I'd like us to make a companion for cats and small dogs that are alone while their owners work: a camera robot shaped like a ball, and a dock that it parks and charges in, which also stores and serves dry food. From a phone the owner should see the pet by day and night, talk to it, give it something to chase and send it a snack. Plan on 20,000 sets a year.

The ball has to pass under furniture with 115 mm of clearance, reach 0.2 m/s, run for 2 hours on a charge, cross 4 mm edges on hard floors and thin mats, stay off the stairs and find its own way home. The dock, with its feeding bowl, gets 150 by 270 mm of floor and 215 mm of height. Everything together, with the food store full, stays under 1.3 kg. It runs from a 5 V USB-C supply at 10 W. The kibble is up to 15 mm across and 8 mm thick, about 1 g a piece and 0.4 g/cm³ poured. Store at least 150 g, serve about 5 g at a time, and let the bowl take 30 g in case the pet skips its snacks. A paw mustn't get at the store, and the food has to stay inside if the dock is knocked over. Whatever food touches must come off without tools for washing.

We're a plastics moulder with a small press shop, and we assemble by hand. Our moulds take four side slides at most, the biggest press is 63 tonnes, and we have no paint line, so parts must look right as they leave the tool.

# The design

**What a 4 mm edge and a 15 mm pellet ask**

I budget 315 g for the ball, so each of two wheels carries 1.55 N. On a 36 mm wheel, a 4 mm edge puts the axle √(18² − 14²) = 11.3 mm behind the edge, which asks 1.55 × 11.3 = 17.5 N·mm of each wheel. That sizes the drive. The pellet sizes every food passage: I keep all that it falls through at 27 mm or more, 1.8 pellets, against bridging.

**Stacking the food over the ball**

A portioning rotor for such pellets is about 110 mm across. With rotor and store beside the ball's bay, the dock would be about 230 mm wide; with both behind it, about 300 mm long with the bowl. Both break the footprint, so the food sits on top. The parked ball reaches 102 mm above the room's floor. The bay's roof is 122 mm up over the ball's centre and slopes down behind it, which makes room for the feeder's gears. The rotor lies below 147.5 mm, the store reaches from 149 to 188 mm, and the lid ends at 191 mm. The bowl goes behind the tower, since the ball needs the front. The plan is 134 by 243 mm.

**A ball that keeps its eye up**

A shell that rolls round an inner cart or pendulum would carry the camera's window round with it, or need to be clear all over. I keep the shell upright and let two wheels reach through a flat underside. They steer by their difference in speed.

Two gear motors with encoders, each 32 mm long, don't fit in line in the 41 mm between the tyres. They lie above the axle, one ahead and one behind, and each drives its wheel through equal 35-tooth gears. One folded steel frame, 0.8 mm thick, holds both motors and the 3 mm axle, so a single part sets the gear centres at 17.6 mm.

At the cell's 3.7 V the 6 V, 200 rpm motors turn at 123 rpm, which is 0.23 m/s. They peak at 33 N·mm against the 17.5 needed. Their continuous rating is 13.5 N·mm, so an edge is a short overload.

Two steel bars of about 40 g each lie either side of the axle, their middles 4 mm below it, and keep the weight low. Acetal skids ahead and behind stand 3.9 mm off the floor. The ball runs leaning about 10° on the front one.

**Parking within 5 mm of a coil**

Charging pins in the bay would collect hair and drool, so I charge by coils. Qi allows 5 mm between them. The ball's coil sits in a recess where the shell is 0.9 mm thick; the dock's lies under a raised keel 1 mm thick. At their centres the gap is 4.8 mm.

The ball backs up a 3.5° ramp toward an infrared beacon. The keel is 30 mm wide at its front and 40 mm at its middle, and guides the tyres' inner faces, 41 mm apart. Hollows 0.5 mm deep then hold the wheels. Their edges rise at 13.5°, nearly four times the ramp.

**Counting pellets without cutting them**

An auger has a hard flight that passes the inlet's edge every turn and cuts whatever is caught there. I use a flat rotor with six pockets between soft TPU blades. A pocket has about 1,100 mm² of floor and a pellet covers 177 mm², so about five go into it, some of them tilted: 5 g.

The blades are 7 mm high and the well is 16.7 mm deep. A silicone wiper holds back the second layer; if a pellet pushes past it, two stacked ones, 16 mm, still fit under the hopper's floor, but they must first squeeze past the wiper's soft foot, which is to be tested. The inlet lies away from the outlet, so no food drops straight from the store into the chute.

The feed motor hangs behind the bay and drives through 13, 50 and 60 teeth: 25 rpm becomes 5.4 rpm, or one portion in 2 s. I estimate up to 0.16 N·m at the rotor, still to be tested, against 0.22 rated and 0.68 peak. A cam with six lobes presses a switch once a portion, and a light beam across the clear chute confirms that food fell.

**Latched for a fall, open at the sink**

The lid hooks in at the front and latches at the back. The hopper latches into the tower and lifts off with its well, rotor and stirrer, so the food stays in as long as it is kept level and nobody turns the rotor by hand. The rotor's spindle ends in six pointed dogs that find their place at any angle. The chute snaps out and the bowl unhooks, both by hand.

**Eyes, ears and leads**

The camera, its infrared lamps and a range finder share one dark window. A silicone hood keeps the lamps' light out of the lens. The range finder sees the floor from 140 mm ahead. Two sensors behind the tyres watch for edges in reverse, at 0.05 m/s. A class 1 laser gives the pet a dot to chase, about 220 mm ahead. Microphone and loudspeaker sit in the upper shell. No lead crosses a turning joint. Those to our own boards end in plugs, and openings in the chassis pass the ones that come from below its deck.

**What our tools ask of the shapes**

At 20,000 a year the plastics are moulded, with colour in the resin. The white housings are ABS, the chassis PC-ABS, the hopper and chute clear copolyester, the deck, well and bowl PP. Gears are PA6 against acetal. Walls run from about 1 to 2.5 mm, with 0.6° of draft on most upright faces. The tower needs four slides, for bay mouth, rear openings, power inlet and the wall bracket's bosses. The hopper's floor uses all four: two for the windows that hold the well, one each for latch and catch.

The dock's base weight is 3 mm steel, about 120 g. Blanking it takes roughly 340 mm × 3 mm × 300 N/mm² = 306 kN, or 31 tonnes, half of what the press gives. Motor frame and wall bracket are stamped too.

**Building and opening it**

The wheel drive is built on its frame and screwed into the chassis as one unit. The gear cover follows with ballast and coil, then sensors, cell and main board. The upper shell is plugged in while it lies alongside, then screwed on from below; the lower shell closes the ball. To change the cell, take off both shells and the main board, twelve screws in all.

The dock starts from its base plate with weight, coil, liner and inlet. The tower goes over them and gets its wall bracket, then come the deck with the feeder's drive, the chute and the bay floor. That floor is taped down and must be peeled up before the tower comes off.

**Check against the brief**

- Under 115 mm furniture: met. The ball stands 97 mm high and is about 100 mm across.
- 0.2 m/s: to be tested. Unloaded, the motors give 0.23 m/s at 3.7 V, but only 0.21 m/s when the cell is down to 3.3 V. If load takes it below 0.2, they need a faster gearing.
- 2 hours: to be tested. The 2 Ah cell holds 7.4 Wh, so the mean draw must stay under 3.7 W. Radio, camera, range finder and lamps can take 2.8 W, which leaves 0.9 W for losses and wheel motors.
- 4 mm edges: the torque is there; to be tested, as the ball must rock back to lift its front skid, and its tyres need a friction of 11.3/14 = 0.81 at the edge. If they slip, they need a softer silicone. Deep pile is beyond it.
- Stairs and homing: to be tested. A very grippy tyre may climb the keel instead of following it.
- Seeing by day and night, talking and playing by phone: to be tested. The parts are in; the software isn't shown.
- Dock size: met, at 134 × 243 × 191 mm of 150 × 270 × 215.
- Mass: about 1,183 g full by estimate; to be weighed.
- 10 W: to be measured, as 7 W for the coil and up to 2.5 W for the board leave only 0.5 W. A stalled feed motor would bring the total to 11.3 W, so a load switch on the dock board cuts the coil off whenever the motor's driver is awake, which leaves 4.3 W at most. If the coil draws more, the ball must charge more slowly.
- 150 g store: met. About 520 cm³ × 0.4 is 208 g, less what stirrer and lid take up.
- 5 g portions: to be tested; I expect 3 to 7 pellets.
- 30 g bowl: to be tested. It holds 85 cm³ or 34 g filled level, but food heaps up under the chute and a few pellets may jump out.
- Paw-proof: to be tested. Lid and hopper are latched, but a slim paw may reach up the 34 × 27 mm chute to the rotor, so the shutter must bar that way too.
- Shut after a fall: missed. Lid and hopper are latched, but with the rotor 0.3 mm off the well's floor, 16.7 − 0.3 − 7 = 9.4 mm stays open over the blades, so 8 mm pellets can slide round to the outlet. The well needs a shutter there that opens only to serve; how the feeder drives it has to be worked out.
- Washing without tools: met. Pellets would brush the rim of the deck's opening, which stays in the dock, so a collar on the well lines it and comes off with the hopper. The opening is 30.2 by 33.2 mm, which leaves 27 by 30 mm free inside the collar.
- Four slides, 63 tonnes: met, with four and 31 tonnes.
- No paint: the colour is in the resin, but sink marks must be judged on the first mouldings.

Weak spots: the dock is light and narrow, and about 2 N sideways at the lid tips it with the ball out. It could fall on a pet, so a steel bracket opposite the power inlet holds the tower to the wall. Its top is screwed on while the hopper is lifted off. The box must hold the wall screw, a plug and spacers, none of them in the model yet, for a skirting board up to 15 mm thick, which the 16 mm of width still free allow. The bracket's hold has to be tested, and until it is screwed to the wall the dock can still fall, so the instructions must forbid use before that. The ramp's tilt opens the coil gap to about 5.7 mm at one edge, past Qi's 5, and if the parked ball leans on its front skid, the opposite edge opens to about 7 mm instead. How the ball rests has to be worked out and charging tested there; the coil's seat may have to change. The stirrer misses the front and back ends of the hopper's floor, so a few pellets may stay there; if they do, those ends must slope.

The model below still lacks the shutter. It touches moulded parts and holds up their release.

design.py (build123d, millimetres) builds the pieces and their assembly, and ends with product, the parts list, where each made piece names the folder of its shop programs. Its other words: bodies: what moves as one, the first standing still; joins: how the copies of a body hold; joints: a tree, each at 0 in the pose drawn; after: joints that move first; holds_by: the pair that keeps a setting, or hand, or load; loose: taken away before the rest moves; couples: gears, screws, belts and cables; followers: pushed along until they touch; cables: drawn only; order: each copy with the way it comes from, and how far; show: about six seconds of the product at work; beside: lies by the product; yearly: how many are made in a year; spec: the ratings, loads, sizes and flows of such a product; turn: leaves its place by turning; drives: what moves each axis; tools: tool points with their payload. Part 1 of 3:

FILE: design.py
"""A two-wheeled camera ball and the feeder dock that it parks in."""

import math
import random
from functools import cache

from build123d import *


def sin(degrees):
    return math.sin(math.radians(degrees))


def cos(degrees):
    return math.cos(math.radians(degrees))


def tan(degrees):
    return math.tan(math.radians(degrees))


def four(x, y):
    return [(x, y), (-x, y), (-x, -y), (x, -y)]


def pair(x, y):
    return [(x, y), (-x, y)]


def polar(reach, degrees, about=(0, 0)):
    return about[0] + reach * cos(degrees), about[1] + reach * sin(degrees)


# ---- Moulding and screws
DRAFT = 0.6
PILOT, CLEAR, BOSS, HEAD_ROOM = 1.7, 2.4, 4.4, 4.8  # for 2.2 mm thread-forming screws
BIG_PILOT, BIG_CLEAR, BIG_BOSS = 2.3, 3.2, 5.6  # for 2.9 mm thread-forming screws
PILOT_DEPTH = 6.5
SHUT_OFF, GATE_ROOM = 3.5, 0.6  # degrees where steel shuts on steel; room for a gate's vestige
UPRIGHT_R, CORNER_R, ROOT_R = 0.8, 0.7, 0.4  # inside corners: between walls, between wall and floor, and at the roots of thin ribs

# ---- Tower: an oval of two half rounds, its middle on the origin
OVAL_HALF, TOWER_R, TOWER_TOP, TOWER_WALL = 12.5, 61, 146.5, 2.5
FOOT_H, FOOT_D, SKIRT_Z = 0.5, 10, 0.3
RAMP, PAD_Z, BALL_Y = 3.5, 6.1, -30  # the base is a wedge, 2.2 high at the lip that the ball climbs; PAD_Z is its height under the ball
BASE_PLAN = [(0, -93), (14, -92), (28, -88.5), (41, -82), (51, -72), (57, -59), (60.3, -44), (62.3, -28), (63.6, -12), (64.7, 4), (65.8, 20), (66.8, 36),
             (67, 47), (64.5, 56), (58, 63), (49, 70.5), (38, 75), (26, 78), (13, 79.3), (0, 79.6)]  # its right half
BASE_WIDEST, BASE_EDGE, APRON_BEVEL, BASE_WALL, BLEND_W, BLEND_H = 0.7, 1.6, 5.5, 2, 5, 6.5
BAY_HALF, BAY_DRAFT, BAY_CORNER, BAY_BACK, JAMB_Y, JAMB_FOOT = 55.5, 3, 5, 27, -34, 12  # the jambs end 2 wide or more
MOUTH_Y = -115
BAY_TOP, BAY_TOP_Y, BROW_SLOPE, KNEES, ROOF_SLOPE = 127, -73, 3, (JAMB_Y, -13.5), 37  # between the knees the roof drops under the feeder's gears
PASSAGE_R, RIM_W = 63.4, 2.8
BOWL_PLAN, BOWL_CORNERS, BOWL_H, BOWL_WALL, BOWL_DRAFT = [(42, 78.5), (14.5, 150)], (13, 20), 29, 1.6, 6  # its right half
HOOK_HALF, HOOK_Y, HOOK_DROP = 10, 71.2, 2.4  # the bowl hooks into a slot of the tower
OUTLET_HALF, OUTLET_TOP = 19.8, 113.5  # the chute's window
USB_X, USB_Y, USB_Z, USB_SCREWS = -38, 41, 20.5, 7  # power inlet, on the left side and away from the bowl
USB_POSTS = [(USB_X, USB_Y + y) for y, _ in pair(USB_SCREWS, 0)]
BASE_SCREWS = pair(56, 49) + pair(34, 68)
FEET = pair(40, -48) + BASE_SCREWS[:2]
DECK_SCREWS = four(24, 60.5)
WALL_BRACKET_X, WALL_BRACKET_T, WALL_BRACKET_HALF, WALL_BRACKET_ENDS, WALL_BRACKET_SCREWS = 63.8, 1.5, 10, (98, 172), (104, 134)  # on the tower's right side
WALL_STEP, WALL_STEP_Z, WALL_HOLE = 1.8, (146, 152), (4.5, 162)  # it steps out past its screws' heads to the room's wall

# ---- Bay
LINER_WALL, LINER_DROP, FLOOR_T, PAD_D, PAD_T, PAD_Y = 2, 2.5, 1.3, 77, 1.2, -22
DIMPLE, DIMPLE_L = 0.5, 12  # a hollow under each wheel holds the parked ball against four times the slope
KEEL_PLAN, KEEL_H, KEEL_DRAFT = [(15, -19.5), (20, -3), (20, 14), (10, 30)], 1.9, 10  # its right half, from under the ball's centre: it steers the wheels in, lifts the coil and carries the rear skid
LINER_SCREWS, LINER_FOOT_Z, LINER_FOOT_T = pair(47, 34.5), 9, 1.6
BEACON_Z = 79
PLATE_T, SEAT_Z, SEAT_T = 1.4, 2.6, 1.2  # base plate and its screw seats
PLATE_LAND = (-20, 20, -70, -63)  # from x to x and y to y: here the bay floor's tape holds the front of the plate
WEIGHT_Z, WEIGHT_T, WEIGHT_CORNER, WEIGHT_SCREWS = 2.4, 3, 2, pair(30, 21.5)
WEIGHT_PLAN = [(48, 2), (48, 29), (43, 29), (43, 54), (22, 67), (-22, 67), (-28.5, 61), (-28.5, 29), (-48, 29), (-48, 2)]  # it steps in round the posts
WEIGHT_HOLES, WEIGHT_RESTS = [(x, y, BOSS + 0.3) for x, y in WEIGHT_SCREWS], pair(20, 58)
TX_COIL_D, TX_COIL_T, TX_BOARD, TX_BOARD_Y = 30, 1.6, (24, 12, 3), -6
KEEL_T = 1  # over the coil: Qi allows 5 mm between the coils
TX_COIL_Z = KEEL_H - KEEL_T - TX_COIL_T
DOCK_BOARD, DOCK_BOARD_Z, DOCK_BOARD_Y, DOCK_BOARD_HOLES = (68, 44), 48, 33.8, four(30, 18)
BOARD_T = 1.6

# ---- Feeder. Well, rotor and stirrer lie on the tower's axis and lift off with the hopper.
DECK_Z, DECK_T, DECK_R = 140, 1.8, 58.9
PAN_Z, PAN_T, PAN_R, PAN_WALL = 128.3, 1.2, 56.2, 1.3
WELL_Z, WELL_T, WELL_R, WELL_WALL, WELL_COLLAR = 129.6, 1.2, 54.3, 1.3, 39
WELL_LUGS, WELL_LUG_Z, WELL_LUG_X = ((1, 6), (-1, 4)), 144.5, 57.9  # side and half width: the well goes on one way only
WELL_PLAY = 0.2  # between the spigot and the rib under each lug, which keeps the other lug in its window
ROTOR_Z, ROTOR_H, POCKETS, HUB_D_ROTOR, DRUM_R, BLADE = 131.1, 16.1, 6, 43, 24, (4.2, 7)
LINING, LINING_PLAY = 1, 0.6  # the well's collar in the deck's opening, and the room round it
INLET, OUTLET = (165, 255), (15, 25, 52)  # degrees from +x; half width, and from y to y. The rotor turns clockwise.
WIPER_T, WIPER_DROP, WIPER_STUDS, STUD_D = 1.2, 8.5, ((31, -4), (47, -4)), 3
SPINDLE_D, BUSH_D, BUSH_FLANGE, COLLAR_TOP = 12, 15, 1, 135
DOG_Z, DOG_CORE, DOG_T, SPINDLE_TOP = 136, 7, 1.4, 145.7  # a dog for each pocket, so that the pockets keep in step with the cam
NECK_D, PEG, PEG_TOP, STIRRER_Z, STIRRER_HUB, STIRRER_R, STIRRER_ARM, STIRRER_ARMS = 9, 6.4, 155, 150, 13, 57.3, (4.2, 5), (110, 230, 350)
MESH_PLAY = 0.1  # on each centre distance, so that moulded gears keep their backlash
FEED_MODULE, FEED_TEETH, IDLER_TEETH, FEED_PINION_TEETH, FEED_SHIFT, IDLER_ANGLE, FEED_ANGLE = 0.7, 60, 50, 13, 0.35, 21, 97
FEED_GEAR_Z, FEED_GEAR_W, CAM_Z, CAM_R, CAM_LIFT, IDLER_PIN = 120.8, 5, 114.5, 16, 2.5, 6
IDLER = polar(FEED_MODULE * (FEED_TEETH + IDLER_TEETH) / 2 + MESH_PLAY, IDLER_ANGLE)
FEED_MOTOR = polar(FEED_MODULE * (IDLER_TEETH + FEED_PINION_TEETH) / 2 + MESH_PLAY, FEED_ANGLE, IDLER)
PINION_BUSH, PINION_BUSH_Z = (5, 3, 2), 126
BRACKET_Z, BRACKET_T, BRACKET_SEAT, BRACKET_SCREWS = 112.7, 1.4, 117.5, [(-25, 19), (27, -6), (26, 45.5)]
BRACKET_CLEAR, BRACKET_PLAY = 3.5, 0.7  # its screw holes, and the room round the deck's posts where these don't locate it
BRACKET_PLAN = [(-33, -11.5), (33, -11.5), (42, 8), (42, 40), (31, 51), (21, 51), (21, 24.5), (-33, 24.5)]
INDEX_AT, INDEX_PITCH, INDEX_PRESSED = (-CAM_R - 11.75, 5.15), 6.5, 9  # the roller is free at 13.4 from the pegs, trips at 12 and stops at 11.5; the cam leaves it 14.25 and 11.75
CHUTE, CHUTE_WALL, CHUTE_Y, CHUTE_LEAN, CHUTE_L, CHUTE_ROOF_L, CHUTE_BARB = (34, 27), 1.5, 24.5, 32, 110, 58, (67.9, 82)
BEAM_X, BEAM_Y, BEAM_Z = 23.7, 52, 92
LATCH_T, LATCH_HALF, LATCH_Z, LATCH_H, CATCH_Y = 1.5, 6, 130.5, 7, -66.5  # the hopper's latch at the back and its catch at the front

# ---- Hopper and lid
HOPPER_TOP, HOPPER_BORE, HOPPER_MOUTH, HOPPER_FLOOR_Z, HOPPER_FLOOR_T, SPIGOT_Z, SPIGOT_T = 191, 58, 59.5, 147.5, 1.5, 142.5, 1.85
SPIGOT_FLAT = DECK_R + 0.3 - GATE_ROOM
LID_SKIRT, LID_T, LID_COVER_T, LID_R, LID_WINDOW = 15, 2, 1.2, 59.3, (66, 78)
LID_SEAT = HOPPER_TOP - LID_COVER_T - LID_T
LID_SEAL_Z, LID_SEAL_H, LID_SEAL_R, LID_SEAL_FIN, LID_TAB_W = 182, 3, 56.5, 2.3, 18  # seal, and flush thumb tab at the back
LID_HOOK_Z, LID_HOOK_HALF, LID_LATCH_Z, LID_LATCH_Y, LID_BARB_Y = 178.3, 3, 162, 69.8, 71.3  # a hook behind the dark disc and a latch at the back
PORT, PORT_Z, PORT_RIM, PORT_HOLE, PORT_SEAT, PORT_WALL = (26, 29.5), 166, 1.2, (16, 18), 72.9, 2.8
KIBBLE_D, KIBBLE_H, KIBBLE_COUNT = 15, 8, 84

# ---- Ball: sizes from its centre, the camera toward -y
BALL_R, SHELL_R = 50, 47.8  # outside and inside
FLAT_Z, FLAT_WALL, THROAT_R = -41.3, 1.3, 46  # flat underside
SEAM = [(-52, -1.7, 1), (-50, -0.5, 1), (-46.5, 1.6, 1.25), (-43.5, 3.7, 1.5), (-39, 7.2, 2), (-33, 11.7, 2.8), (-25, 15.5, 3.2), (-14, 17.3, 3.2), (0, 17.6, 3.2)]  # y, z, width
BAND_FROM = 22
LIP_H, LIP_PLAY, THROAT_PLAY = 2.2, 0.15, 0.45
EYE_ANGLE, EYE, EYE_RIM, EYE_FLANGE, EYE_BACK, EYE_LAND = 31, (24, 30), 1.2, (27.5, 33.5), 43.6, 47
COVER_GATE_Y = EYE[1] / 2 - EYE_RIM - 0.7  # on the land of the lens cover
LENS_D, EYE_SCREWS, SENSOR_BOARD, SENSOR_BOARD_W, SENSOR_BOARD_T = 9, pair(11.3, 0), 29, 36.6, 1
LIGHT_AT, RANGE_AT, RANGE_TILT, RANGE_CARRIER, RANGE_CHIP = (0, 10), (0, -9.6, 47.55), 22, (8, 4, 0.8), (6.4, 3, 1.6)  # light sensor and range finder
WING_X, WING_Y, HOOD_T = 18, (-6.5, -1), 0.8  # wings of the surround, which bear on the chassis, and the hood round the lens

# ---- Inside the ball
WHEEL_D, TRACK, TYRE_W, AXLE_Z, AXLE_D, AXLE_L, RIM_D = 36, 45, 4, -28.5, 3, 50, 30  # the tyres stand 5.2 proud of the flat underside
DRIVE_MODULE, DRIVE_TEETH, DRIVE_ANGLE, DRIVE_GEAR_X, DRIVE_GEAR_W = 0.5, 35, 22, 15.1, 3.3
DRIVE_CENTRES = DRIVE_MODULE * DRIVE_TEETH + MESH_PLAY
MOTOR_X, MOTOR_Y, MOTOR_Z = 13.9, DRIVE_CENTRES * cos(DRIVE_ANGLE), AXLE_Z + DRIVE_CENTRES * sin(DRIVE_ANGLE)
FRAME_Z, FRAME_T, FRAME_HALF, FRAME_CORNER, FRAME_SCREW, FRAME_POST, FRAME_POST_D = -16, 0.8, 8, 0.5, (7, 4.5), (-7, 5), 3
FRAME_CHEEK = [(FRAME_HALF, -18.2), (24, -18.2), (24, -26), (5, -32.5), (-FRAME_HALF, -32.5)]  # y, z of the right cheek
FRAME_HOLES = [(0, AXLE_Z, AXLE_D + 0.05), (MOTOR_Y, MOTOR_Z, 4.1)]
HUB_D, HUB_FLATS, WEB_D, WHEEL_X, FELT_D, FELT_T = 6, 5, 13.2, 20.95, 12.5, 1
CHASSIS_Z, CHASSIS_T, CHASSIS_R = -9.5, 1.5, 44.3
GEARBOX, GEARBOX_WALL, COVER_Z, COVER_T, COVER_R, EAR_T = (19.9, 27.5), 1, -39.7, 1.2, 47.4, 1.4
COVER_SCREWS, UPPER_SCREWS, UPPER_SEAT, LOWER_SCREWS, LOWER_SEAT = four(6, 30), pair(30, 22) + pair(20, -32), 20, pair(33, 7) + pair(16, 33), -25.6
BALLAST, BALLAST_Y, BALLAST_Z, BALLAST_MITRE = (25, 20.5, 10), 1.9, -37.5, 33
RX_COIL, SKID_Y, SKID_D, SKID_STEM, SKID_GRIP, SKID_H = (26, 30, 1.2), 24, 5.6, 3.8, 3.6, 1.9
COIL_WALL = 0.9  # the lower shell under the receiver coil, which reaches into its recess
RX_COIL_Z = FLAT_Z + COIL_WALL + 0.1
SKID_SEAT = FLAT_Z + 0.6  # the skids stand 3.9 over the floor; the ball runs leaning 10 degrees on the front one, and rocks back to climb an edge
EDGE_SENSORS, EDGE_SENSOR, EDGE_SENSOR_Z, EDGE_HOOD = pair(24.3, 27.5), (4, 6.4, 4.5), -29, (6.2, 8.6)  # behind the tyres and the rear skid
CELL, CELL_PAD, PAD_CORNER = (52, 34, 10), (30, 20, 4), 2
MAIN_BOARD_Z, MAIN_BOARD, MAIN_WINGS, MAIN_HOLES = 5, (49, 54), (76, 31), four(33, 11)
SWITCH_Y, SWITCH_SIDE, SWITCH_H, BUTTON_D, BUTTON_TOP, BUTTON_TRAVEL = 37, 5.8, 5.5, 5, -17, 1.5
NOTCH_Z = -1.5  # the floor of the notches in the lower shell; the upper shell roofs them at the equator
LASER_D, LASER_L, LASER_NOSE = 4, 10, (0, -43.5, NOTCH_Z / 2)  # level in the ball and in the middle of its notch: the lean puts the dot 220 mm ahead
HOMING, HOMING_Y, HOMING_EYES = (12, 4.5, 5), 41, 3.2
BEAM_NOTCHES = [(0, -46)] + pair(HOMING_EYES, 46)  # in the hairline, for the laser and the homing receiver
MIC_X, MIC_Y, MIC_Z, MIC_D, MIC_T = 17, 25, 34, 6, 2.2
SPEAKER_Y, SPEAKER_Z, SPEAKER_D, ANTENNA_Y = 27.5, 26.5, 20, 8
MOTOR_LEAD_SLOT, COIL_LEAD_Y = (-12.6, 23.5), 29.8
BALL_Z = PAD_Z + (WHEEL_D / 2 - DIMPLE) / cos(RAMP) - AXLE_Z

# ---- N20 gear motor: 12 x 10 gearbox, 3 mm D shaft, two M1.6 threads
N20_W, N20_H, N20_GEARS, N20_CAN, N20_BACK, N20_SHAFT, N20_FLAT, N20_APART = 12, 10, 9, 15, 32, 3, 2.5, 9
FRAME_HOLES += [(MOTOR_Y + y, MOTOR_Z, 1.8) for y, _ in pair(N20_APART / 2, 0)]

# ---- Sockets on the boards (kind, ways, x, y, turn; at turn 0 a side socket opens toward -y)
MAIN_SOCKETS = {"left edge": ("Side", 3, -20.4, 23.9, 180), "right motor": ("Side", 6, -11.8, 23.9, 180), "coil": ("Side", 2, -3.6, 23.9, 180),
                "switch": ("Side", 2, 2.8, 23.9, 180), "homing": ("Side", 4, 10.5, 23.9, 180), "right edge": ("Side", 3, 20.4, 23.9, 180),
                "laser": ("Side", 2, -11.5, -23.9, 0), "left motor": ("Side", 6, 11.8, -23.9, 0), "speaker": ("Top", 2, -20, -22.5, 0), "microphone": ("Top", 2, 20.5, -22.5, 0),
                "camera": ("Top", 4, -7, -15.5, 0), "sensors": ("Top", 6, 6, -15.5, 0), "cell": ("Power", 3, 29, 0, 90)}
SENSOR_SOCKET, RANGE_SOCKET = ("Top", 6, 0, 10.8, 180), ("Side", 4, 0, -10.8, 0)  # turned, so that a flat lead meets the main board's socket pin for pin
DOCK_SOCKETS = {"supply": ("Power", 2, 23, -9, 0), "coil": ("Power", 2, -23, -9, 0), "motor": ("Power", 3, -9.5, 13, 0), "index": ("Top", 2, 9, 13, 0),
                "beacon": ("Side", 2, 0, 18.9, 180), "beam lamp": ("Side", 2, 21, 18.9, 180), "beam sensor": ("Side", 2, -21, 18.9, 180)}
SOCKET_BODY = {"Side": (1, 4.3, 3), "Top": (1, 3, 4.3), "Power": (2, 5, 6.6)}  # pitch, depth, height: JST SH and PH

BELOW = Align.CENTER, Align.CENTER, Align.MAX
ABOVE = Align.CENTER, Align.CENTER, Align.MIN
CUT, KEEP = Mode.SUBTRACT, Mode.INTERSECT


def tower_r(z):
    return TOWER_R + (TOWER_TOP - z) * tan(DRAFT)


def floor_z(y):
    return PAD_Z + (y - BALL_Y) * tan(RAMP)


def roof_z(y):
    steep = min(max(y, KNEES[0]), KNEES[1]) - KNEES[0]
    return BAY_TOP - (y - BAY_TOP_Y - steep) * tan(BROW_SLOPE) - steep * tan(ROOF_SLOPE)


def bay_half(y):
    return BAY_HALF - (y - JAMB_Y) * tan(BAY_DRAFT)


RAMP_PLANE = Plane((0, BALL_Y, PAD_Z), x_dir=(1, 0, 0), z_dir=(0, -sin(RAMP), cos(RAMP)))
EYE_PLANE = Plane((0, 0, 0), x_dir=(1, 0, 0), z_dir=(0, -cos(EYE_ANGLE), sin(EYE_ANGLE)))
LASER_PLANE = Plane(LASER_NOSE, x_dir=(1, 0, 0), z_dir=(0, -1, 0))
RANGE_PLANE = Plane(RANGE_AT, x_dir=(1, 0, 0), z_dir=(0, -sin(RANGE_TILT), cos(RANGE_TILT)))  # in the eye
CHUTE_PLANE = Plane((0, CHUTE_Y, PAN_Z - 0.2), x_dir=(1, 0, 0), z_dir=(0, -sin(CHUTE_LEAN), cos(CHUTE_LEAN)))  # on its floor at the mouth, z up the slope
CHUTE_MOUTH = Plane((0, 0, 0), z_dir=(0, sin(CHUTE_LEAN), cos(CHUTE_LEAN)))  # in the chute; it lies level under the deck
FRONT = Plane.XZ  # x across, y up, z toward the viewer


# ---- Drafted features. Each has its size at the tip and grows toward its root.
def post(d, root, tip, x=0, y=0, draft=DRAFT):
    """A round boss, or the pin that forms a hole."""
    at, high = Plane((x, y, root), x_dir=(1, 0, 0), z_dir=(0, 0, tip - root)), abs(tip - root)
    return Solid.make_cone(d / 2 + high * tan(draft), d / 2, high, at) if draft else Solid.make_cylinder(d / 2, high, at)


def rib(x0, x1, y0, y1, root, tip, r=0, draft=DRAFT):
    """A rib or block with corners of radius r, or the steel that forms a pocket."""
    more = abs(tip - root) * tan(draft)
    if not r:
        foot = Face.make_rect(x1 - x0 + 2 * more, y1 - y0 + 2 * more, Plane(((x0 + x1) / 2, (y0 + y1) / 2, root), x_dir=(1, 0, 0), z_dir=(0, 0, tip - root)))
        return Solid.extrude_taper(foot, Vector(0, 0, tip - root), draft)

    def plan(z, radius):
        centres = (x1 - r, y1 - r), (x0 + r, y1 - r), (x0 + r, y0 + r), (x1 - r, y0 + r)
        arcs = [[Vector(x + radius * cos(90 * k + a), y + radius * sin(90 * k + a), z) for a in (0, 45, 90)] for k, (x, y) in enumerate(centres)]
        return Wire([edge for k, arc in enumerate(arcs) for edge in (Edge.make_line(arcs[k - 1][2], arc[0]), Edge.make_three_point_arc(*arc))])
    return Solid.make_loft([plan(root, r + more), plan(tip, r)], ruled=True)


def block(x0, x1, y0, y1, z0, z1):
    return Solid.make_box(x1 - x0, y1 - y0, z1 - z0, Plane((x0, y0, z0)))


def prism(half, *profile):
    """A barb or ramp: the profile (y, z), drawn out to half on either side."""
    return Solid.extrude(Face(Wire.make_polygon([(-half, y, z) for y, z in profile])), (2 * half, 0, 0))


def inside_corners(part):
    """Its sharp inside edges."""
    sides = {}
    for face in part.faces():
        for edge in face.edges():
            sides.setdefault(edge, []).append(face)
    return ShapeList(edge for edge, faces in sides.items()
                     if len(faces) == 2 and faces[1].normal_at(edge @ 0.5).cross(faces[0].normal_at(edge @ 0.5)).dot(edge % 0.5) > 0.5)


def roots(part, z):
    """The inside corners along which walls, ribs and posts stand on the level face at z."""
    return inside_corners(part).filter_by(lambda edge: all(abs((edge @ at).Z - z) < 0.01 for at in (0, 0.5, 1)))


def uprights(part):
    """The inside corners that run along the draw."""
    return inside_corners(part).filter_by(lambda edge: abs((edge % 0.5).Z) > 0.99)


def rounded_plan(right, radius):
    """A symmetric outline from the corners of its right half."""
    wire = Wire.make_polygon(right + [(-x, y) for x, y in right[::-1]])
    return Face(wire.fillet_2d(radius, wire.vertices()))


def oval(r0, z0, r1, z1):
    """The tower's plan, with the radius r0 at z0 and r1 at z1."""
    def plan(r, z):
        s = OVAL_HALF
        return Wire([Edge.make_line((r, -s, z), (r, s, z)), Edge.make_three_point_arc((r, s, z), (0, s + r, z), (-r, s, z)),
                     Edge.make_line((-r, s, z), (-r, -s, z)), Edge.make_three_point_arc((-r, -s, z), (0, -s - r, z), (r, -s, z))])
    return Solid.make_loft([plan(r0, z0), plan(r1, z1)], ruled=True)


def ellipse_post(size, inset, root, tip, draft=DRAFT):
    """An upright ellipse of size (wide, high), less inset all round."""
    def plan(z, more):
        return Wire([Edge.make_ellipse(size[1] / 2 - inset + more, size[0] / 2 - inset + more, Plane((0, 0, z), x_dir=(0, 1, 0), z_dir=(0, 0, 1)))])
    if not draft:
        return Solid.extrude(Face(plan(root, 0)), (0, 0, tip - root))
    return Solid.make_loft([plan(root, abs(tip - root) * tan(draft)), plan(tip, 0)], ruled=True)


def globe(r):
    return Solid.make_sphere(r).rotate(Axis.Z, 90)


def tower_room(inset=0.0):
    return oval(tower_r(-1) - TOWER_WALL - inset, -1, tower_r(DECK_Z) - TOWER_WALL - inset, DECK_Z)


def over_ramp(rise):
    """All that lies more than rise over the bay's floor."""
    return block(-90, 90, -120, 180, rise, 220).moved(RAMP_PLANE.location)


def teeth(module, count, shift=0.0, backlash=0.15):
    """Involute spur teeth at 20 degrees, one tooth on +x."""
    pitch = module * count / 2
    base, tip, root = pitch * cos(20), pitch + module * (1 + shift), pitch - module * (1.25 - shift)
    roll = lambda r: math.tan(math.acos(min(base / r, 1))) - math.acos(min(base / r, 1))
    half = lambda r: (math.pi / 2 + 2 * shift * tan(20) - backlash / 2) / count + roll(pitch) - roll(r)
    start, edges = max(base, root), []
    radii = start, (2 * start + tip) / 3, tip
    for k in range(count):
        at = lambda r, side, step=0: Vector(r, 0).rotate(Axis.Z, math.degrees(2 * math.pi * (k + step) / count + side * half(r)))
        foot = start if start - root < 0.1 else root
        edges += [Edge.make_three_point_arc(*[at(r, -1) for r in radii]), Edge.make_line(at(tip, -1), at(tip, 1)),
                  Edge.make_three_point_arc(*[at(r, 1) for r in radii[::-1]]), Edge.make_line(at(foot, 1), at(foot, -1, 1))]
        if foot < start:
            edges += [Edge.make_line(at(foot, -1), at(start, -1)), Edge.make_line(at(start, 1), at(foot, 1))]
    return Face(Wire(edges))


def meshed(turn, count, toward, mate_count):
    """The turn of a gear that stands toward that angle from its mate, whose first tooth is at turn."""
    return toward + 180 + (180 + (toward - turn) * count) / mate_count


def d_bore(low, high):
    """The seat of an N20 shaft, its flat toward +y."""
    return post(N20_SHAFT - 0.04, low, high, draft=0) - block(-2, 2, N20_FLAT - N20_SHAFT / 2, 3, low - 1, high + 1)


# ================================================================ Dock
def base_stations():
    """Round the base: each point, its outward normal, the nearest point of the tower's spine, and the ledge between tower and edge."""
    line = Edge.make_spline(BASE_PLAN, [(1, 0), (-1, 0)])
    for x, y in BASE_PLAN:
        point, spine = Vector(x, y), Vector(0, max(-OVAL_HALF, min(OVAL_HALF, y)))
        way = line.tangent_at(point)
        yield point, Vector(way.Y, -way.X), spine, (point - spine).length - tower_r(floor_z(y))


def base_ring(place, z=None, rise=0.0):
    """A closed curve round the base through place(station), level at z or rise over the ramp."""
    steps = [0.0]
    for a, b in zip(BASE_PLAN, BASE_PLAN[1:]):
        steps.append(steps[-1] + math.dist(a, b))
    points = [place(*station) for station in base_stations()]
    points = [Vector(p.X * (0 < k < len(points) - 1), p.Y, floor_z(p.Y) + rise if z is None else z) for k, p in enumerate(points)]
    ways = [Vector((points[1] - points[0]).length / steps[1], 0), Vector(-(points[-1] - points[-2]).length / (steps[-1] - steps[-2]), 0)]
    right = Edge.make_spline(points, ways, parameters=steps, scale=False)
    return Wire([right, right.mirror(Plane.YZ)])


def from_edge(fixed, shrinking=0.0):
    """Inside the base's edge; the second amount shrinks where the ledge is narrow."""
    return lambda point, normal, spine, ledge: point - normal * (fixed + shrinking * min(1, ledge / 10))


def round_edge(lean, angle):
    """On the base's rounded edge, which spreads at the apron into a bevel for the ball's wheels."""
    def place(point, normal, spine, ledge):
        wide = BASE_EDGE + (APRON_BEVEL - BASE_EDGE) * min(1, max(0, (-55 - point.Y) / 30))
        return from_edge(lean, lean + wide * (1 - cos(angle)))(point, normal, spine, ledge)
    return place


def from_tower(fixed, shrinking=0.0):
    return lambda point, normal, spine, ledge: point - (point - spine).normalized() * (ledge - fixed - shrinking * min(1, ledge / 10))


def under_base(inset):
    """Inside the base's wall; under the apron, which is solid, it follows the tower."""
    def place(point, normal, spine, ledge):
        if point.Y < -20:
            return from_tower(min(ledge, 2.2) - BASE_WALL - inset)(point, normal, spine, ledge)
        return point - normal * (BASE_WALL + inset)
    return place


@cache
def base_body():
    """The wedge: rounded foot, side, rounded edge, ledge, and the blend up into the tower."""
    shelf, lean = 0.3, 0.1
    foot = [base_ring(from_edge(0, 0.45), SKIRT_Z), base_ring(from_edge(0, 0.15), SKIRT_Z + 0.12), base_ring(from_edge(0), BASE_WIDEST)]
    edge = [base_ring(round_edge(lean, a), rise=shelf - BASE_EDGE * (1 - sin(a))) for a in (0, 27, 54, 81)]
    blend = [base_ring(from_tower(-0.4 * k / 3, BLEND_W * (1 - sin(a))), rise=shelf + 0.2 + BLEND_H * (1 - cos(a))) for k, a in enumerate((6, 32, 58, 84))]
    faces = [Face(foot[0]), Face(blend[-1])]
    for rings in (foot, [foot[-1], edge[0]], edge, [edge[-1], blend[0]], blend):
        faces += Shell.make_loft(rings, ruled=len(rings) == 2).faces()
    return Solid(Shell(faces)).fix()


@cache
def base_room():
    """Under the wedge: its side, a rounded corner that narrows with the ledge, the ledge, and the slope up into the tower."""
    def cove(point, normal, spine, ledge):
        return from_tower(min(ledge - BASE_WALL - 0.6, -0.2))(point, normal, spine, ledge)

    def corner(angle):
        def place(*station):
            side = under_base(0.25)(*station)
            across = cove(*station) - side
            return side + across * min(0.7, radius / across.length) * (1 - cos(angle))
        return base_ring(place, rise=-1.7 - radius * (1 - sin(angle)))
    radius = BASE_WALL / 2
    foot, rounded, top = base_ring(under_base(0), 0), [corner(a) for a in (0, 30, 60, 90)], base_ring(from_tower(-2.8), rise=1.6)
    faces = [Face(foot), Face(top)]
    for rings in ([foot, rounded[0]], rounded, [rounded[-1], base_ring(cove, rise=-1.5), top]):
        faces += Shell.make_loft(rings, ruled=rings is not rounded).faces()
    return Solid(Shell(faces)).fix()


@cache
def bay_room(wall=0.0):
    """The bay, or with wall the outside of its liner. It runs on under the floor."""
    def section(y):
        half, top, r = bay_half(y) + wall, roof_z(y) + wall, BAY_CORNER + wall
        wire = Wire.make_polygon([(-half, y, -10), (half, y, -10), (half, y, top), (-half, y, top)])
        return wire.fillet_2d(r, wire.vertices().group_by(Axis.Z)[-1])
    room = Solid.make_loft([section(y) for y in (MOUTH_Y, *KNEES, BAY_BACK + wall)], ruled=True).clean()
    return room.fillet(2 + wall, [e for e in room.faces().sort_by(Axis.Y)[-1].edges() if e.center().Z > 0])


@cache
def bay_mouth():
    """The opening: the bay itself, and the jambs set back, sweeping forward into the apron's rim."""
    with BuildPart() as mouth:
        with BuildSketch(Plane.YZ) as side:
            Polygon((MOUTH_Y, floor_z(MOUTH_Y)), (JAMB_Y, floor_z(JAMB_Y)), (JAMB_Y, roof_z(JAMB_Y) - 0.3), (MOUTH_Y, roof_z(MOUTH_Y) - 0.3), align=None)
            fillet(side.vertices().group_by(Axis.X)[-1].sort_by(Axis.Y)[0], JAMB_FOOT)
            fillet(side.vertices().group_by(Axis.X)[-1].sort_by(Axis.Y)[-1], BAY_CORNER)
        extrude(amount=88, both=True)
        add(bay_room() & over_ramp(0))
    return mouth.part


@cache
def core_passage():
    """The opening in the base under the bay's floor. It leans, as the mould's halves shut on its flank."""
    return oval(PASSAGE_R, -1, PASSAGE_R - 25 * tan(SHUT_OFF), 24) & bay_room() & block(-70, 70, -90, -20, -2, 30)


def floor_plan(gap):
    """The outline of the bay's floor, on the ramp."""
    lay = lambda x, y: Vector(x, (y - BALL_Y) / cos(RAMP))
    rim = [point - normal * (RIM_W + gap) for point, normal, _, _ in base_stations() if point.Y < JAMB_Y]
    rim = [(min(p.X, bay_half(p.Y) - 0.3 - gap), p.Y) for p in rim]  # it lifts out between the jambs
    front = [lay(-x, y) for x, y in rim[:0:-1]] + [lay(x, y) for x, y in rim]
    side = [lay(bay_half(y) - 0.1 - gap - trim, y - gap) for y, trim in ((JAMB_Y, 0), (BAY_BACK - 2, 0), (BAY_BACK - 0.1, 2))]
    back = [front[-1], *side, *[Vector(-p.X, p.Y) for p in side[::-1]], front[0]]
    return Face(Wire([Edge.make_spline(front), *[Edge.make_line(a, b) for a, b in zip(back, back[1:])]]))


def rear_openings():
    """For the chute, the hopper's latch and the bowl's hook"""
    outlet = rib(-OUTLET_HALF, OUTLET_HALF, 0, OUTLET_TOP, -135, -55, r=2, draft=0)
    latch = rib(-LATCH_HALF - 1, LATCH_HALF + 1, LATCH_Z - LATCH_H - 2, LATCH_Z + 0.2, -135, -55, r=1, draft=0)
    slot = rib(-HOOK_HALF - 0.4, HOOK_HALF + 0.4, BOWL_H - BOWL_WALL - 0.1, BOWL_H + HOOK_DROP + 0.8, -135, -55, r=0.4, draft=0)
    return [outlet.moved(FRONT.location) - under_chute(0.2), latch.moved(FRONT.location), slot.moved(FRONT.location)]


def usb_opening():
    """It takes a USB-C plug's 12.35 x 6.5 overmould"""
    return rib(USB_Y - 6.5, USB_Y + 6.5, USB_Z - 0.5, USB_Z + 7, -135, -40, r=3, draft=0).moved(Plane.YZ.location)


def under_chute(gap):
    """All that lies more than gap under the chute's floor."""
    return block(-60, 60, -200, -CHUTE_WALL - gap, -200, 50).rotate(Axis.X, -DRAFT).moved(CHUTE_PLANE.location)


def make_tower():
    with BuildPart() as tower:
        add(oval(tower_r(3), 3, TOWER_R, TOWER_TOP))
        add(base_body())
        add(tower_room(), mode=CUT)
        add(base_room(), mode=CUT)
        add(oval(DECK_R + 0.25, DECK_Z, DECK_R + 0.35, TOWER_TOP + 1), mode=CUT)  # seat of deck and hopper
        bosses = [post(BOSS, floor_z(y) - 0.8, SEAT_Z + SEAT_T, x, y) for x, y in BASE_SCREWS]  # for the base plate
        lugs = [post(13, DECK_Z, DECK_Z - 2, x, y) + post(BIG_BOSS, DECK_Z - 2, DECK_Z - 8.5, x, y) for x, y in DECK_SCREWS]  # for the deck
        add(bosses + lugs)
        add([post(BOSS, TOWER_R - 1, WALL_BRACKET_X, 0, z).moved(Plane.YZ.location) for z in WALL_BRACKET_SCREWS])  # for the wall bracket
        add([post(PILOT, WALL_BRACKET_X + 1, TOWER_R - 4, 0, z, 0).moved(Plane.YZ.location) for z in WALL_BRACKET_SCREWS], mode=CUT)
        add([post(PILOT, SEAT_Z, SEAT_Z + 7.1, x, y, 0) for x, y in BASE_SCREWS], mode=CUT)
        add([post(BIG_PILOT, DECK_Z + 1, DECK_Z - 9, x, y, 0) for x, y in DECK_SCREWS], mode=CUT)
        add(bay_mouth(), mode=CUT)
        add(core_passage(), mode=CUT)
        extrude(RAMP_PLANE.offset(-FLOOR_T) * floor_plan(0), amount=FLOOR_T + 0.5, dir=RAMP_PLANE.z_dir, mode=CUT)  # recess for the floor
        add([*rear_openings(), usb_opening()], mode=CUT)
    return tower.part


def make_wall_bracket():
    """A stepped strip, which keeps the dock from tipping. Its top is screwed to the room's wall while the hopper is off."""
    (low, high), (bend, end), step = WALL_BRACKET_ENDS, WALL_STEP_Z, WALL_STEP
    inner, outer = WALL_BRACKET_X, WALL_BRACKET_X + WALL_BRACKET_T
    with BuildPart() as bracket:
        with BuildSketch(Plane.XZ) as side:
            Polygon((inner, low), (outer, low), (outer, bend), (outer + step, end), (outer + step, high), (inner + step, high), (inner + step, end + 0.2), (inner, bend + 0.2), align=None)
            fillet([v for v in side.vertices() if bend - 1 < v.Y < end + 1], 2)
        extrude(amount=WALL_BRACKET_HALF, both=True)
        fillet(bracket.edges().filter_by(Axis.X), 4)
        holes = [(CLEAR, z) for z in WALL_BRACKET_SCREWS] + [WALL_HOLE]
        add([post(d, inner - 1, outer + step + 1, 0, z, 0).moved(Plane.YZ.location) for d, z in holes], mode=CUT)
    return bracket.part


def make_liner():
    back = BAY_BACK + LINER_WALL
    root = 0.5 - back
    with BuildPart() as liner:
        add(bay_room(LINER_WALL))
        add(bay_room(), mode=CUT)
        add(tower_room(0.15), mode=KEEP)
        add(over_ramp(-LINER_DROP), mode=KEEP)
        with BuildSketch(Plane.YZ.offset(BAY_HALF - 1.2), Plane.YZ.offset(-BAY_HALF - 8.8)):  # a land on each front edge, close behind the jamb
            Polygon((-45, 0), (-33.2, 0), (-29.6, 130), (-45, 130), align=None)
        extrude(amount=10, mode=CUT)
        with Locations(FRONT):  # on its back
            add([post(BOSS, root, -DOCK_BOARD_Y, x, DOCK_BOARD_Z + z) for x, z in DOCK_BOARD_HOLES])  # posts for the board
            add([post(PILOT, -DOCK_BOARD_Y, -back + 0.4, x, DOCK_BOARD_Z + z, 0) for x, z in DOCK_BOARD_HOLES], mode=CUT)
            add([rib(x - 1, x + 1, BEAM_Z - 4, BEAM_Z + 4, root, -BEAM_Y - 3) for x, _ in pair(BEAM_X - 1, 0)])  # arms of the light beam, which shines through the chute
            add(post(6, root, -back - 2.5, 0, BEACON_Z))  # the beacon's seat
            add(post(3.05, -back - 3, 1 - BAY_BACK, 0, BEACON_Z, 0), mode=CUT)
            add([rib(x - 4, x + 4, LINER_FOOT_Z + 0.1, LINER_FOOT_Z + LINER_FOOT_T - 0.1, root, -y - 3.5) for x, y in LINER_SCREWS])  # feet
        add([rib(x - 0.7, x + 0.7, BEAM_Z, BEAM_Z + 11, root, -50).moved(FRONT.location) & under_chute(0.1) for x, _ in pair(9, 0)])  # runners under the chute
        with BuildSketch(Plane.YZ):
            with Locations((BEAM_Y + 3, BEAM_Z)):
                SlotCenterToCenter(6, 3.05)
        extrude(amount=BEAM_X + 1, both=True, mode=CUT)
        with BuildSketch(Plane.XY.offset(LINER_FOOT_Z - 1)):
            with Locations(*[(x, y + 3) for x, y in LINER_SCREWS]):
                SlotCenterToCenter(6, CLEAR, rotation=90)
        extrude(amount=4, mode=CUT)
    return liner.part


def make_bay_floor():
    """On the ramp's plane, its face at z = 0."""
    centre = PAD_Y - BALL_Y
    with BuildPart() as floor:
        extrude(floor_plan(0.15), amount=FLOOR_T, dir=(0, 0, -1))
        add(post(PAD_D + 3, -1, -PAD_T - 0.95, 0, centre))  # ledge for the pad
        add(post(PAD_D + 0.4, 0, -PAD_T, 0, centre), mode=CUT)
        add(post(PAD_D - 4, 0, -4, 0, centre), mode=CUT)
    return floor.part


def backing(x, more):
    """Under a wheel's hollow, on the ramp's plane"""
    inner, outer, half_l = TRACK / 2 - TYRE_W / 2 - 1.3 - more, TRACK / 2 + TYRE_W / 2 + 4.3 + more, DIMPLE_L / 2 + more
    return rib(*sorted((math.copysign(inner, x), math.copysign(outer, x))), 1 - half_l, 1 + half_l, -PAD_T + more, -PAD_T - DIMPLE, r=1, draft=10)


def make_parking_pad():
    centre, hollow = BALL_Y - PAD_Y, TRACK / 2 - TYRE_W / 2 - 0.3
    with BuildPart() as pad:
        Cylinder(PAD_D / 2, PAD_T, align=BELOW)
        chamfer(pad.edges().sort_by(Axis.Z)[-1], 0.3)
        add([backing(x, 0).moved(Pos(0, centre)) for x in (-1, 1)])
        extrude(Pos(0, centre) * rounded_plan(KEEL_PLAN, 6), amount=KEEL_H, dir=(0, 0, 1), taper=KEEL_DRAFT)
        extrude(Pos(0, centre, -PAD_T) * rounded_plan([(0.95 * x, 0.95 * y) for x, y in KEEL_PLAN], 5.5), amount=PAD_T + KEEL_H - KEEL_T, dir=(0, 0, 1), taper=KEEL_DRAFT, mode=CUT)
        with BuildSketch(Plane.YZ.offset(hollow), Plane.YZ.offset(-hollow - TYRE_W - 3.6)):  # hollows for the wheels
            with Locations((centre + (WHEEL_D / 2 - DIMPLE) * tan(RAMP), WHEEL_D / 2 - DIMPLE)):
                Circle(WHEEL_D / 2)
        extrude(amount=TYRE_W + 3.6, mode=CUT)
    return pad.part


def make_base_plate():
    """The cover under the base"""
    top = FOOT_H + PLATE_T
    posts, weight_tip = ((LINER_SCREWS, LINER_FOOT_Z + 0.05, top), (USB_POSTS, USB_Z, USB_Z - PILOT_DEPTH)), WEIGHT_Z + WEIGHT_T - 0.1
    with BuildPart() as plate:
        extrude(Face(base_ring(under_base(0.3), FOOT_H)), amount=PLATE_T, dir=(0, 0, 1))
        add([rib(x - 0.6, x + 0.6, -48, 0, top, 9) - over_ramp(-PAD_T) - backing(x, 0.5).moved(RAMP_PLANE.location) for x in (-TRACK / 2, TRACK / 2)])  # ribs under the wheels' tracks
        add([rib(x - 0.6, x + 0.6, -36, 24, top, 9) - over_ramp(-FLOOR_T) for x in (-50, 50)])  # and under the floor's sides
        add(post(TX_COIL_D - 6, top, 7, 0, BALL_Y) - post(TX_COIL_D - 8.6, 8, top, 0, BALL_Y) - over_ramp(TX_COIL_Z))  # the coil's seat
        gusset = rib(-0.7, 0.7, 0, 9, top, USB_Z - 3) & prism(2, (0, top), (8.5, top), (3.5, USB_Z - 3), (0, USB_Z - 3))
        add([gusset.moved(Pos(x, y) * Rot(0, 0, -90)) for x, y in USB_POSTS])  # they take the push of the USB plug
        for x, y in BASE_SCREWS:
            add(post(HEAD_ROOM + 2.4, top, SEAT_Z + SEAT_T, x, y))
            add([post(HEAD_ROOM, FOOT_H, SEAT_Z, x, y), post(CLEAR, SEAT_Z, SEAT_Z + 2, x, y, 0)], mode=CUT)
        for places, tip, floor in posts:
            add([post(BOSS, top, tip, x, y) for x, y in places])
            add([post(PILOT, tip, floor, x, y, 0) for x, y in places], mode=CUT)
        add([post(2.2, FOOT_H, USB_Z - PILOT_DEPTH - 1.2, x, y) for x, y in USB_POSTS], mode=CUT)  # the tall posts are cored
        fillet(roots(plate.part, top), CORNER_R)
        add(rib(*PLATE_LAND, top, 4, r=2) - over_ramp(-FLOOR_T))
        add([post(d + 3, top, WEIGHT_Z, x, y) for x, y, d in WEIGHT_HOLES] + [post(BOSS, top, WEIGHT_Z, x, y) for x, y in WEIGHT_RESTS])  # the weight's seats
        add([post(BOSS, top, weight_tip, x, y) for x, y in WEIGHT_SCREWS])
        add([post(PILOT, weight_tip, 0, x, y, 0) for x, y in WEIGHT_SCREWS], mode=CUT)
    return plate.part


def make_base_weight():
    with BuildPart() as weight:
        with BuildSketch() as plan:
            Polygon(*WEIGHT_PLAN, align=None)
            fillet(plan.vertices(), WEIGHT_CORNER)
            for x, y, d in WEIGHT_HOLES:
                with Locations((x, y)):
                    Circle(d / 2, mode=CUT)
        extrude(amount=WEIGHT_T)
    return weight.part


def chute_exit():
    """All that lies up the slope from the chute's slanted lower end, on the chute's plane."""
    return prism(60, (-60, -CHUTE_L), (CHUTE_WALL + 3, -CHUTE_L), (CHUTE[1] - 4, -CHUTE_ROOF_L), (90, -CHUTE_ROOF_L), (90, 100), (-60, 100))


def chute_barb(side):
    """It springs out behind the edge of the tower's window; on the chute's plane."""
    (y, z), wall = CHUTE_BARB, CHUTE[0] / 2 + CHUTE_WALL
    plan = [(wall, y - 6), (OUTLET_HALF + 0.8, y - 0.8), (OUTLET_HALF + 0.8, y), (wall, y)]
    barb = Solid.extrude(Face(Wire.make_polygon([(side * u, v, z - 3) for u, v in plan])), (0, 0, 6))
    return barb.moved(CHUTE_PLANE.location.inverse())


def make_chute():
    """A clear, closed tube along z that widens toward the bowl. Squeezed at its sides, it slides out of the tower for washing"""
    half, deep = CHUTE[0] / 2, CHUTE[1]
    with BuildPart() as chute:
        add(rib(-half - CHUTE_WALL, half + CHUTE_WALL, -CHUTE_WALL, deep + CHUTE_WALL, -CHUTE_L - 1, 2, r=3 + CHUTE_WALL))
        add([chute_barb(-1), chute_barb(1)])
        add(rib(-half, half, 0, deep, -CHUTE_L - 1, 2, r=3), mode=CUT)
        add(chute_exit(), mode=KEEP)
        split(bisect_by=CHUTE_MOUTH, keep=Keep.BOTTOM)
    return chute.part


def bowl_body(inset, floor):
    """Drafted down from the rim to floor, less inset all round."""
    (near_x, near_y), (far_x, far_y) = BOWL_PLAN
    with BuildPart() as body:
        with BuildSketch(Plane.XY.offset(BOWL_H)) as plan:
            Polygon((near_x, near_y), (far_x, far_y), (-far_x, far_y), (-near_x, near_y), align=None)
            near, far = plan.vertices().group_by(Axis.Y)
            fillet(near, BOWL_CORNERS[0])
            fillet([v for v in plan.vertices() if v.Y > far_y - 1], BOWL_CORNERS[1])
            if inset:
                offset(amount=-inset)
        extrude(amount=floor - BOWL_H, taper=BOWL_DRAFT)
        fillet(body.edges().group_by(Axis.Z)[0], 5 - inset)
    return body.part


def make_bowl():
    """It holds 85 cm3, or 35 g, stands on the floor behind the tower, and unhooks for washing"""
    with BuildPart() as bowl:
        add(bowl_body(0, 0))
        add(rib(-HOOK_HALF, HOOK_HALF, HOOK_Y - BOWL_WALL, BOWL_PLAN[0][1] + 1, BOWL_H, BOWL_H - BOWL_WALL))
        add(rib(-HOOK_HALF + 0.1, HOOK_HALF - 0.1, HOOK_Y - BOWL_WALL + 0.1, HOOK_Y, BOWL_H - BOWL_WALL, BOWL_H - BOWL_WALL - HOOK_DROP))
        add(bowl_body(BOWL_WALL, BOWL_WALL), mode=CUT)
    return bowl.part


def food_outlet(top, bottom, more=0.0):
    half, near, far = OUTLET
    return rib(-half - more, half + more, near - more, far + more, top, bottom, r=4, draft=0)


def make_deck():
    """A pan that takes the well and closes the tower, with the feeder's drive under it."""
    top, floor, gear_top = DECK_Z + DECK_T, PAN_Z + PAN_T, FEED_GEAR_Z + FEED_GEAR_W
    cheek = CHUTE[0] / 2 + CHUTE_WALL + 0.45
    with BuildPart() as deck:
        add(oval(DECK_R, DECK_Z, DECK_R, top))
        add(block(DECK_R + 0.25 - GATE_ROOM, 70, -40, 40, DECK_Z, top), mode=CUT)  # a flat, which keeps the gate off the tower
        add(post(2 * (PAN_R + PAN_WALL), DECK_Z, PAN_Z))
        add(post(2 * PAN_R, top, floor), mode=CUT)
        add([post(BUSH_D + 3, floor, COLLAR_TOP), post(BUSH_D + 3, PAN_Z, gear_top + 0.2 + BUSH_FLANGE)])  # collar, higher than the crumbs
        add([post(BUSH_D, gear_top, COLLAR_TOP, draft=0), food_outlet(PAN_Z + 2, PAN_Z - 0.5, LINING + LINING_PLAY)], mode=CUT)
        add([rib(x - 0.6, x + 0.6, 29, 48, PAN_Z, PAN_Z - 4) for x, _ in pair(cheek + 0.6, 0)])  # cheeks of the chute
        add([post(BIG_BOSS, PAN_Z, BRACKET_SEAT, x, y) for x, y in BRACKET_SCREWS])
        add([post(BIG_PILOT - 0.2, BRACKET_SEAT, PAN_Z - 0.2, x, y) for x, y in BRACKET_SCREWS], mode=CUT)
        for at, d in ((FEED_MOTOR, PINION_BUSH[0] - 0.08), (IDLER, IDLER_PIN + 0.15)):  # seats of the pinion's bush and the idler's pin
            add(post(d + 2.4, PAN_Z, PINION_BUSH_Z, *at))
            add(post(d, PINION_BUSH_Z, PINION_BUSH_Z + PINION_BUSH[2], *at, 0), mode=CUT)
        add(post(PINION_BUSH[1] + 0.2, PINION_BUSH_Z, PINION_BUSH_Z + PINION_BUSH[2] + GATE_ROOM, *FEED_MOTOR, 0), mode=CUT)  # clears the gate on the pinion's journal
        add(post(2.2, PAN_Z, BRACKET_Z + BRACKET_T + INDEX_T + 0.2, INDEX_AT[0] + 1, INDEX_AT[1]))  # keeps the index switch on its pegs
        add(rib(-LATCH_HALF - 0.5, LATCH_HALF + 0.5, OVAL_HALF + DECK_R - 4.5, 80, top, DECK_Z, draft=0), mode=CUT)  # for the hopper's latch
        add(rib(-3.2, 3.2, CATCH_Y - 0.1, CATCH_Y + LATCH_T + 1.4, top, DECK_Z, draft=0), mode=CUT)  # and its catch
        with Locations(*[(x, y, top) for x, y in DECK_SCREWS]):
            Hole(BIG_CLEAR / 2, DECK_T)
    return deck.part


def make_spindle_bush():
    """Pressed into the deck from below; its flange, under z = 0, is the gear's thrust face."""
    high = COLLAR_TOP - FEED_GEAR_Z - FEED_GEAR_W - 0.2 - BUSH_FLANGE
    with BuildPart() as bush:
        Cylinder(BUSH_D / 2 + 0.04, high, align=ABOVE)
        chamfer(bush.edges().sort_by(Axis.Z)[-1], 0.4)
        Cylinder(BUSH_D / 2 + 1.5, BUSH_FLANGE, align=BELOW)
        add(post(SPINDLE_D + 0.35, -BUSH_FLANGE, high), mode=CUT)
    return bush.part


def index_cam(inset, root, tip):
    """A wave with a lobe for each pocket, one on +x."""
    def plan(z, more):
        radius = lambda a: CAM_R - inset + more - CAM_LIFT * (1 - cos(POCKETS * a)) / 2
        return Wire([Edge.make_spline([(*polar(radius(a), a), z) for a in range(0, 360, 10)], periodic=True)])
    return Solid.make_loft([plan(root, abs(tip - root) * tan(DRAFT)), plan(tip, 0)], ruled=True)


def dogs(inner, outer, root, tip, turn=0.0):
    """Radial fins with pointed ends. Those of spindle and hub slip past each other, however the rotor stands."""
    half, shoulder = DOG_T / 2, tip - math.copysign(1.6, tip - root)
    fin = prism((outer - inner) / 2, (-half - 0.1, root), (half + 0.1, root), (half, shoulder), (0.1, tip), (-0.1, tip), (-half, shoulder))
    return [fin.moved(Rot(0, 0, turn + 360 * k / POCKETS) * Pos((outer + inner) / 2, 0)) for k in range(POCKETS)]

def make_spindle_gear():
    """Gear, index cam and the rotor's spindle, at their heights in the dock."""
    top = FEED_GEAR_Z + FEED_GEAR_W
    with BuildPart() as gear:
        extrude(Pos(0, 0, FEED_GEAR_Z) * teeth(FEED_MODULE, FEED_TEETH, FEED_SHIFT), amount=FEED_GEAR_W, dir=(0, 0, 1))
        add(post(36.6, top, top - 3) - post(SPINDLE_D + 2, top - 4, top + 1), mode=CUT)  # cored from above
        add([index_cam(0, FEED_GEAR_Z, CAM_Z) - index_cam(2, CAM_Z, FEED_GEAR_Z), post(SPINDLE_D, FEED_GEAR_Z, CAM_Z)])
        add([post(SPINDLE_D - 0.12, top, DOG_Z), post(DOG_CORE, DOG_Z, SPINDLE_TOP)])
        add([dog & post(SPINDLE_D - 0.55, DOG_Z, SPINDLE_TOP) for dog in dogs(DOG_CORE / 2 - 0.3, SPINDLE_D / 2, DOG_Z, SPINDLE_TOP - 0.3)])
        add([post(8.2, CAM_Z, DOG_Z - 2), post(3.6, DOG_Z - 2, SPINDLE_TOP - 1.6)], mode=CUT)  # and from below
    return gear.part


def make_idler():
    with BuildPart() as idler:
        extrude(teeth(FEED_MODULE, IDLER_TEETH, -FEED_SHIFT), amount=FEED_GEAR_W, dir=(0, 0, 1))
        add(post(28.6, FEED_GEAR_W, 2) - post(IDLER_PIN + 3.6, 1, FEED_GEAR_W + 1), mode=CUT)
        add(post(IDLER_PIN + 0.35, 0, FEED_GEAR_W, draft=0), mode=CUT)
    return idler.part


def make_feed_pinion():
    """z = 0 is the face of the motor."""
    low, top = FEED_GEAR_Z - 0.5 - BRACKET_Z, PINION_BUSH_Z - 0.2 - BRACKET_Z
    with BuildPart() as pinion:
        extrude(Pos(0, 0, low) * teeth(FEED_MODULE, FEED_PINION_TEETH, FEED_SHIFT), amount=top - low, dir=(0, 0, 1))
        add(post(5.3, low, BRACKET_T + 0.3))
        add(post(PINION_BUSH[1] - 0.15, top, top + PINION_BUSH[2]))
        add(d_bore(1, 11), mode=CUT)
    return pinion.part


def make_motor_bracket():
    top, (far, *near) = BRACKET_Z + BRACKET_T, BRACKET_SCREWS
    with BuildPart() as bracket:
        with BuildSketch(Plane.XY.offset(BRACKET_Z)) as plan:
            Polygon(*BRACKET_PLAN, align=None)
            fillet(plan.vertices(), 3)
            with Locations(FEED_MOTOR):
                Circle(2.1, mode=CUT)
                with GridLocations(N20_APART, 0, 2, 1):
                    Circle(0.9, mode=CUT)
        extrude(amount=BRACKET_T)
        add([rib(-22, 25, 19, 20.1, top, top + 3), rib(24.4, 25.5, -3, 42.5, top, top + 3)])
        for x, y in BRACKET_SCREWS:  # raised seats, with cups for the deck's posts
            add(post(BIG_BOSS + 3, top, BRACKET_SEAT + 1.2, x, y))
            add([post(6.2, BRACKET_Z, BRACKET_SEAT - BRACKET_T, x, y), post(BRACKET_CLEAR, BRACKET_Z, BRACKET_SEAT, x, y, 0)], mode=CUT)
        with BuildSketch(Plane.XY.offset(BRACKET_SEAT)):  # the idler's pin locates it in the deck; the far cup, a slot toward that pin, clocks it
            with Locations(far):
                SlotOverall(BIG_BOSS + BRACKET_PLAY, BIG_BOSS + 0.2, rotation=math.degrees(math.atan2(IDLER[1] - far[1], IDLER[0] - far[0])))
            with Locations(*near):
                Circle((BIG_BOSS + BRACKET_PLAY) / 2)
        extrude(amount=2, taper=-DRAFT, mode=CUT)
        add([post(SPINDLE_D - 1, top, CAM_Z - 0.05), post(8.25, top, CAM_Z + 3)])  # thrust face and pin of the spindle
        add(post(5.4, BRACKET_Z, CAM_Z + 1.6), mode=CUT)
        add([post(IDLER_PIN + 2.6, top, FEED_GEAR_Z, *IDLER), post(IDLER_PIN, FEED_GEAR_Z, PINION_BUSH_Z + PINION_BUSH[2] - 0.2, *IDLER)])  # the idler's
        add([post(IDLER_PIN - 0.4, BRACKET_Z, FEED_GEAR_Z - 1.6, *IDLER), post(2.8, FEED_GEAR_Z - 2, PINION_BUSH_Z + 0.4, *IDLER)], mode=CUT)
        for side in (-1, 1):  # pegs of the index switch
            add(post(2.1, top, top + 3, INDEX_AT[0], INDEX_AT[1] + side * INDEX_PITCH / 2, 0))
    return bracket.part


def make_rotor_well():
    """It snaps under the hopper's floor and shuts the rotor in. Two pellets lie under the floor with room to spare."""
    floor, outside = WELL_Z + WELL_T, WELL_R + WELL_WALL
    with BuildPart() as well:
        add([post(2 * outside, WELL_LUG_Z, WELL_Z), post(2 * outside + 0.24, WELL_LUG_Z, HOPPER_FLOOR_Z)])
        for side, half in WELL_LUGS:
            lug = prism(half, (WELL_R, WELL_LUG_Z), (WELL_LUG_X, WELL_LUG_Z), (WELL_LUG_X, WELL_LUG_Z + 0.4), (WELL_LUG_X - 1.2, WELL_LUG_Z + 1.7), (WELL_R, WELL_LUG_Z + 1.7))
            centring = rib(-1, 1, WELL_R, DECK_R - SPIGOT_T - WELL_PLAY, WELL_LUG_Z, SPIGOT_Z)
            add([feature.rotate(Axis.Z, -90 * side) for feature in (lug, centring)])
        add(post(2 * WELL_R, HOPPER_FLOOR_Z, floor), mode=CUT)
        add(post(WELL_COLLAR, floor, floor + 3))  # centres the hub and keeps crumbs in
        add(food_outlet(WELL_Z + 0.5, PAN_Z, LINING))  # lines the deck's opening, so that food touches only what comes off
        add([post(WELL_COLLAR - 2.4, WELL_Z, floor + 3), food_outlet(WELL_Z + 2, PAN_Z - 0.5)], mode=CUT)
    return well.part


def hub_keys(play):
    return [rib(HUB_D_ROTOR / 2 - 0.5, HUB_D_ROTOR / 2 + 1.1 + play, -1 - play, 1 + play, 0, ROTOR_H).rotate(Axis.Z, 360 * k / POCKETS) for k in range(POCKETS)]


def make_rotor_hub():
    """A cup over the deck's collar, with the dogs that the spindle drives; z = 0 is the rotor's underside."""
    roof, mouth, neck = SPINDLE_TOP - ROTOR_Z, DOG_Z + 0.5 - ROTOR_Z, STIRRER_Z - ROTOR_Z
    with BuildPart() as hub:
        add([post(HUB_D_ROTOR, 0, ROTOR_H), *hub_keys(0)])
        add(post(HUB_D_ROTOR - 3.2, 0, roof), mode=CUT)
        add(post(SPINDLE_D + 3.2, roof, mouth))
        fillet(roots(hub.part, roof), CORNER_R)
        add(post(SPINDLE_D + 0.2, mouth, roof), mode=CUT)
        add(dogs(DOG_CORE / 2 + 0.3, SPINDLE_D / 2 + 0.6, roof, mouth + 0.3, -24))
        add([post(NECK_D, ROTOR_H, neck), rib(-PEG / 2, PEG / 2, -PEG / 2, PEG / 2, neck, PEG_TOP - ROTOR_Z, r=1.2)])  # drives the stirrer
        fillet(roots(hub.part, ROTOR_H), CORNER_R)
        add(post(3.8, roof, PEG_TOP - ROTOR_Z - 1.5), mode=CUT)
    return hub.part


def make_stirrer():
    """Three soft arms sweep the flat floor, but for its front and back ends, into the inlet, and fold past a wedged piece"""
    (wide, high), deep, key = STIRRER_ARM, PEG_TOP - STIRRER_Z, PEG / 2 - 0.12
    with BuildPart() as stirrer:
        add(post(STIRRER_HUB - 1, 0, deep, draft=5))
        add(post(2, deep, deep + 4.5, draft=48))  # nothing lies on its point
        add([rib(0, STIRRER_R, -wide / 2, wide / 2, 0, high - 0.2, r=1.5, draft=2).rotate(Axis.Z, turn) for turn in STIRRER_ARMS])
        add(rib(-key, key, -key, key, 0, deep, r=1.1), mode=CUT)
        add(post(3, deep, deep + GATE_ROOM), mode=CUT)  # clears the gate on the hub's peg
    return stirrer.part


def make_rotor_blades():
    """Six pockets of about 5 pellets, or 5 g. The blades are one pellet high, so that a second layer rides over them and nothing is sheared."""
    thick, high = BLADE
    with BuildPart() as blades:
        add(post(2 * DRUM_R - 0.3, 0, ROTOR_H))
        with PolarLocations(0, POCKETS):
            add(rib(DRUM_R - 2, WELL_R - 0.4, -thick / 2, thick / 2, 0, high, r=1.5))
        add([post(HUB_D_ROTOR - 0.15, 0, ROTOR_H), *hub_keys(0.05)], mode=CUT)  # stretched over the hub
    return blades.part
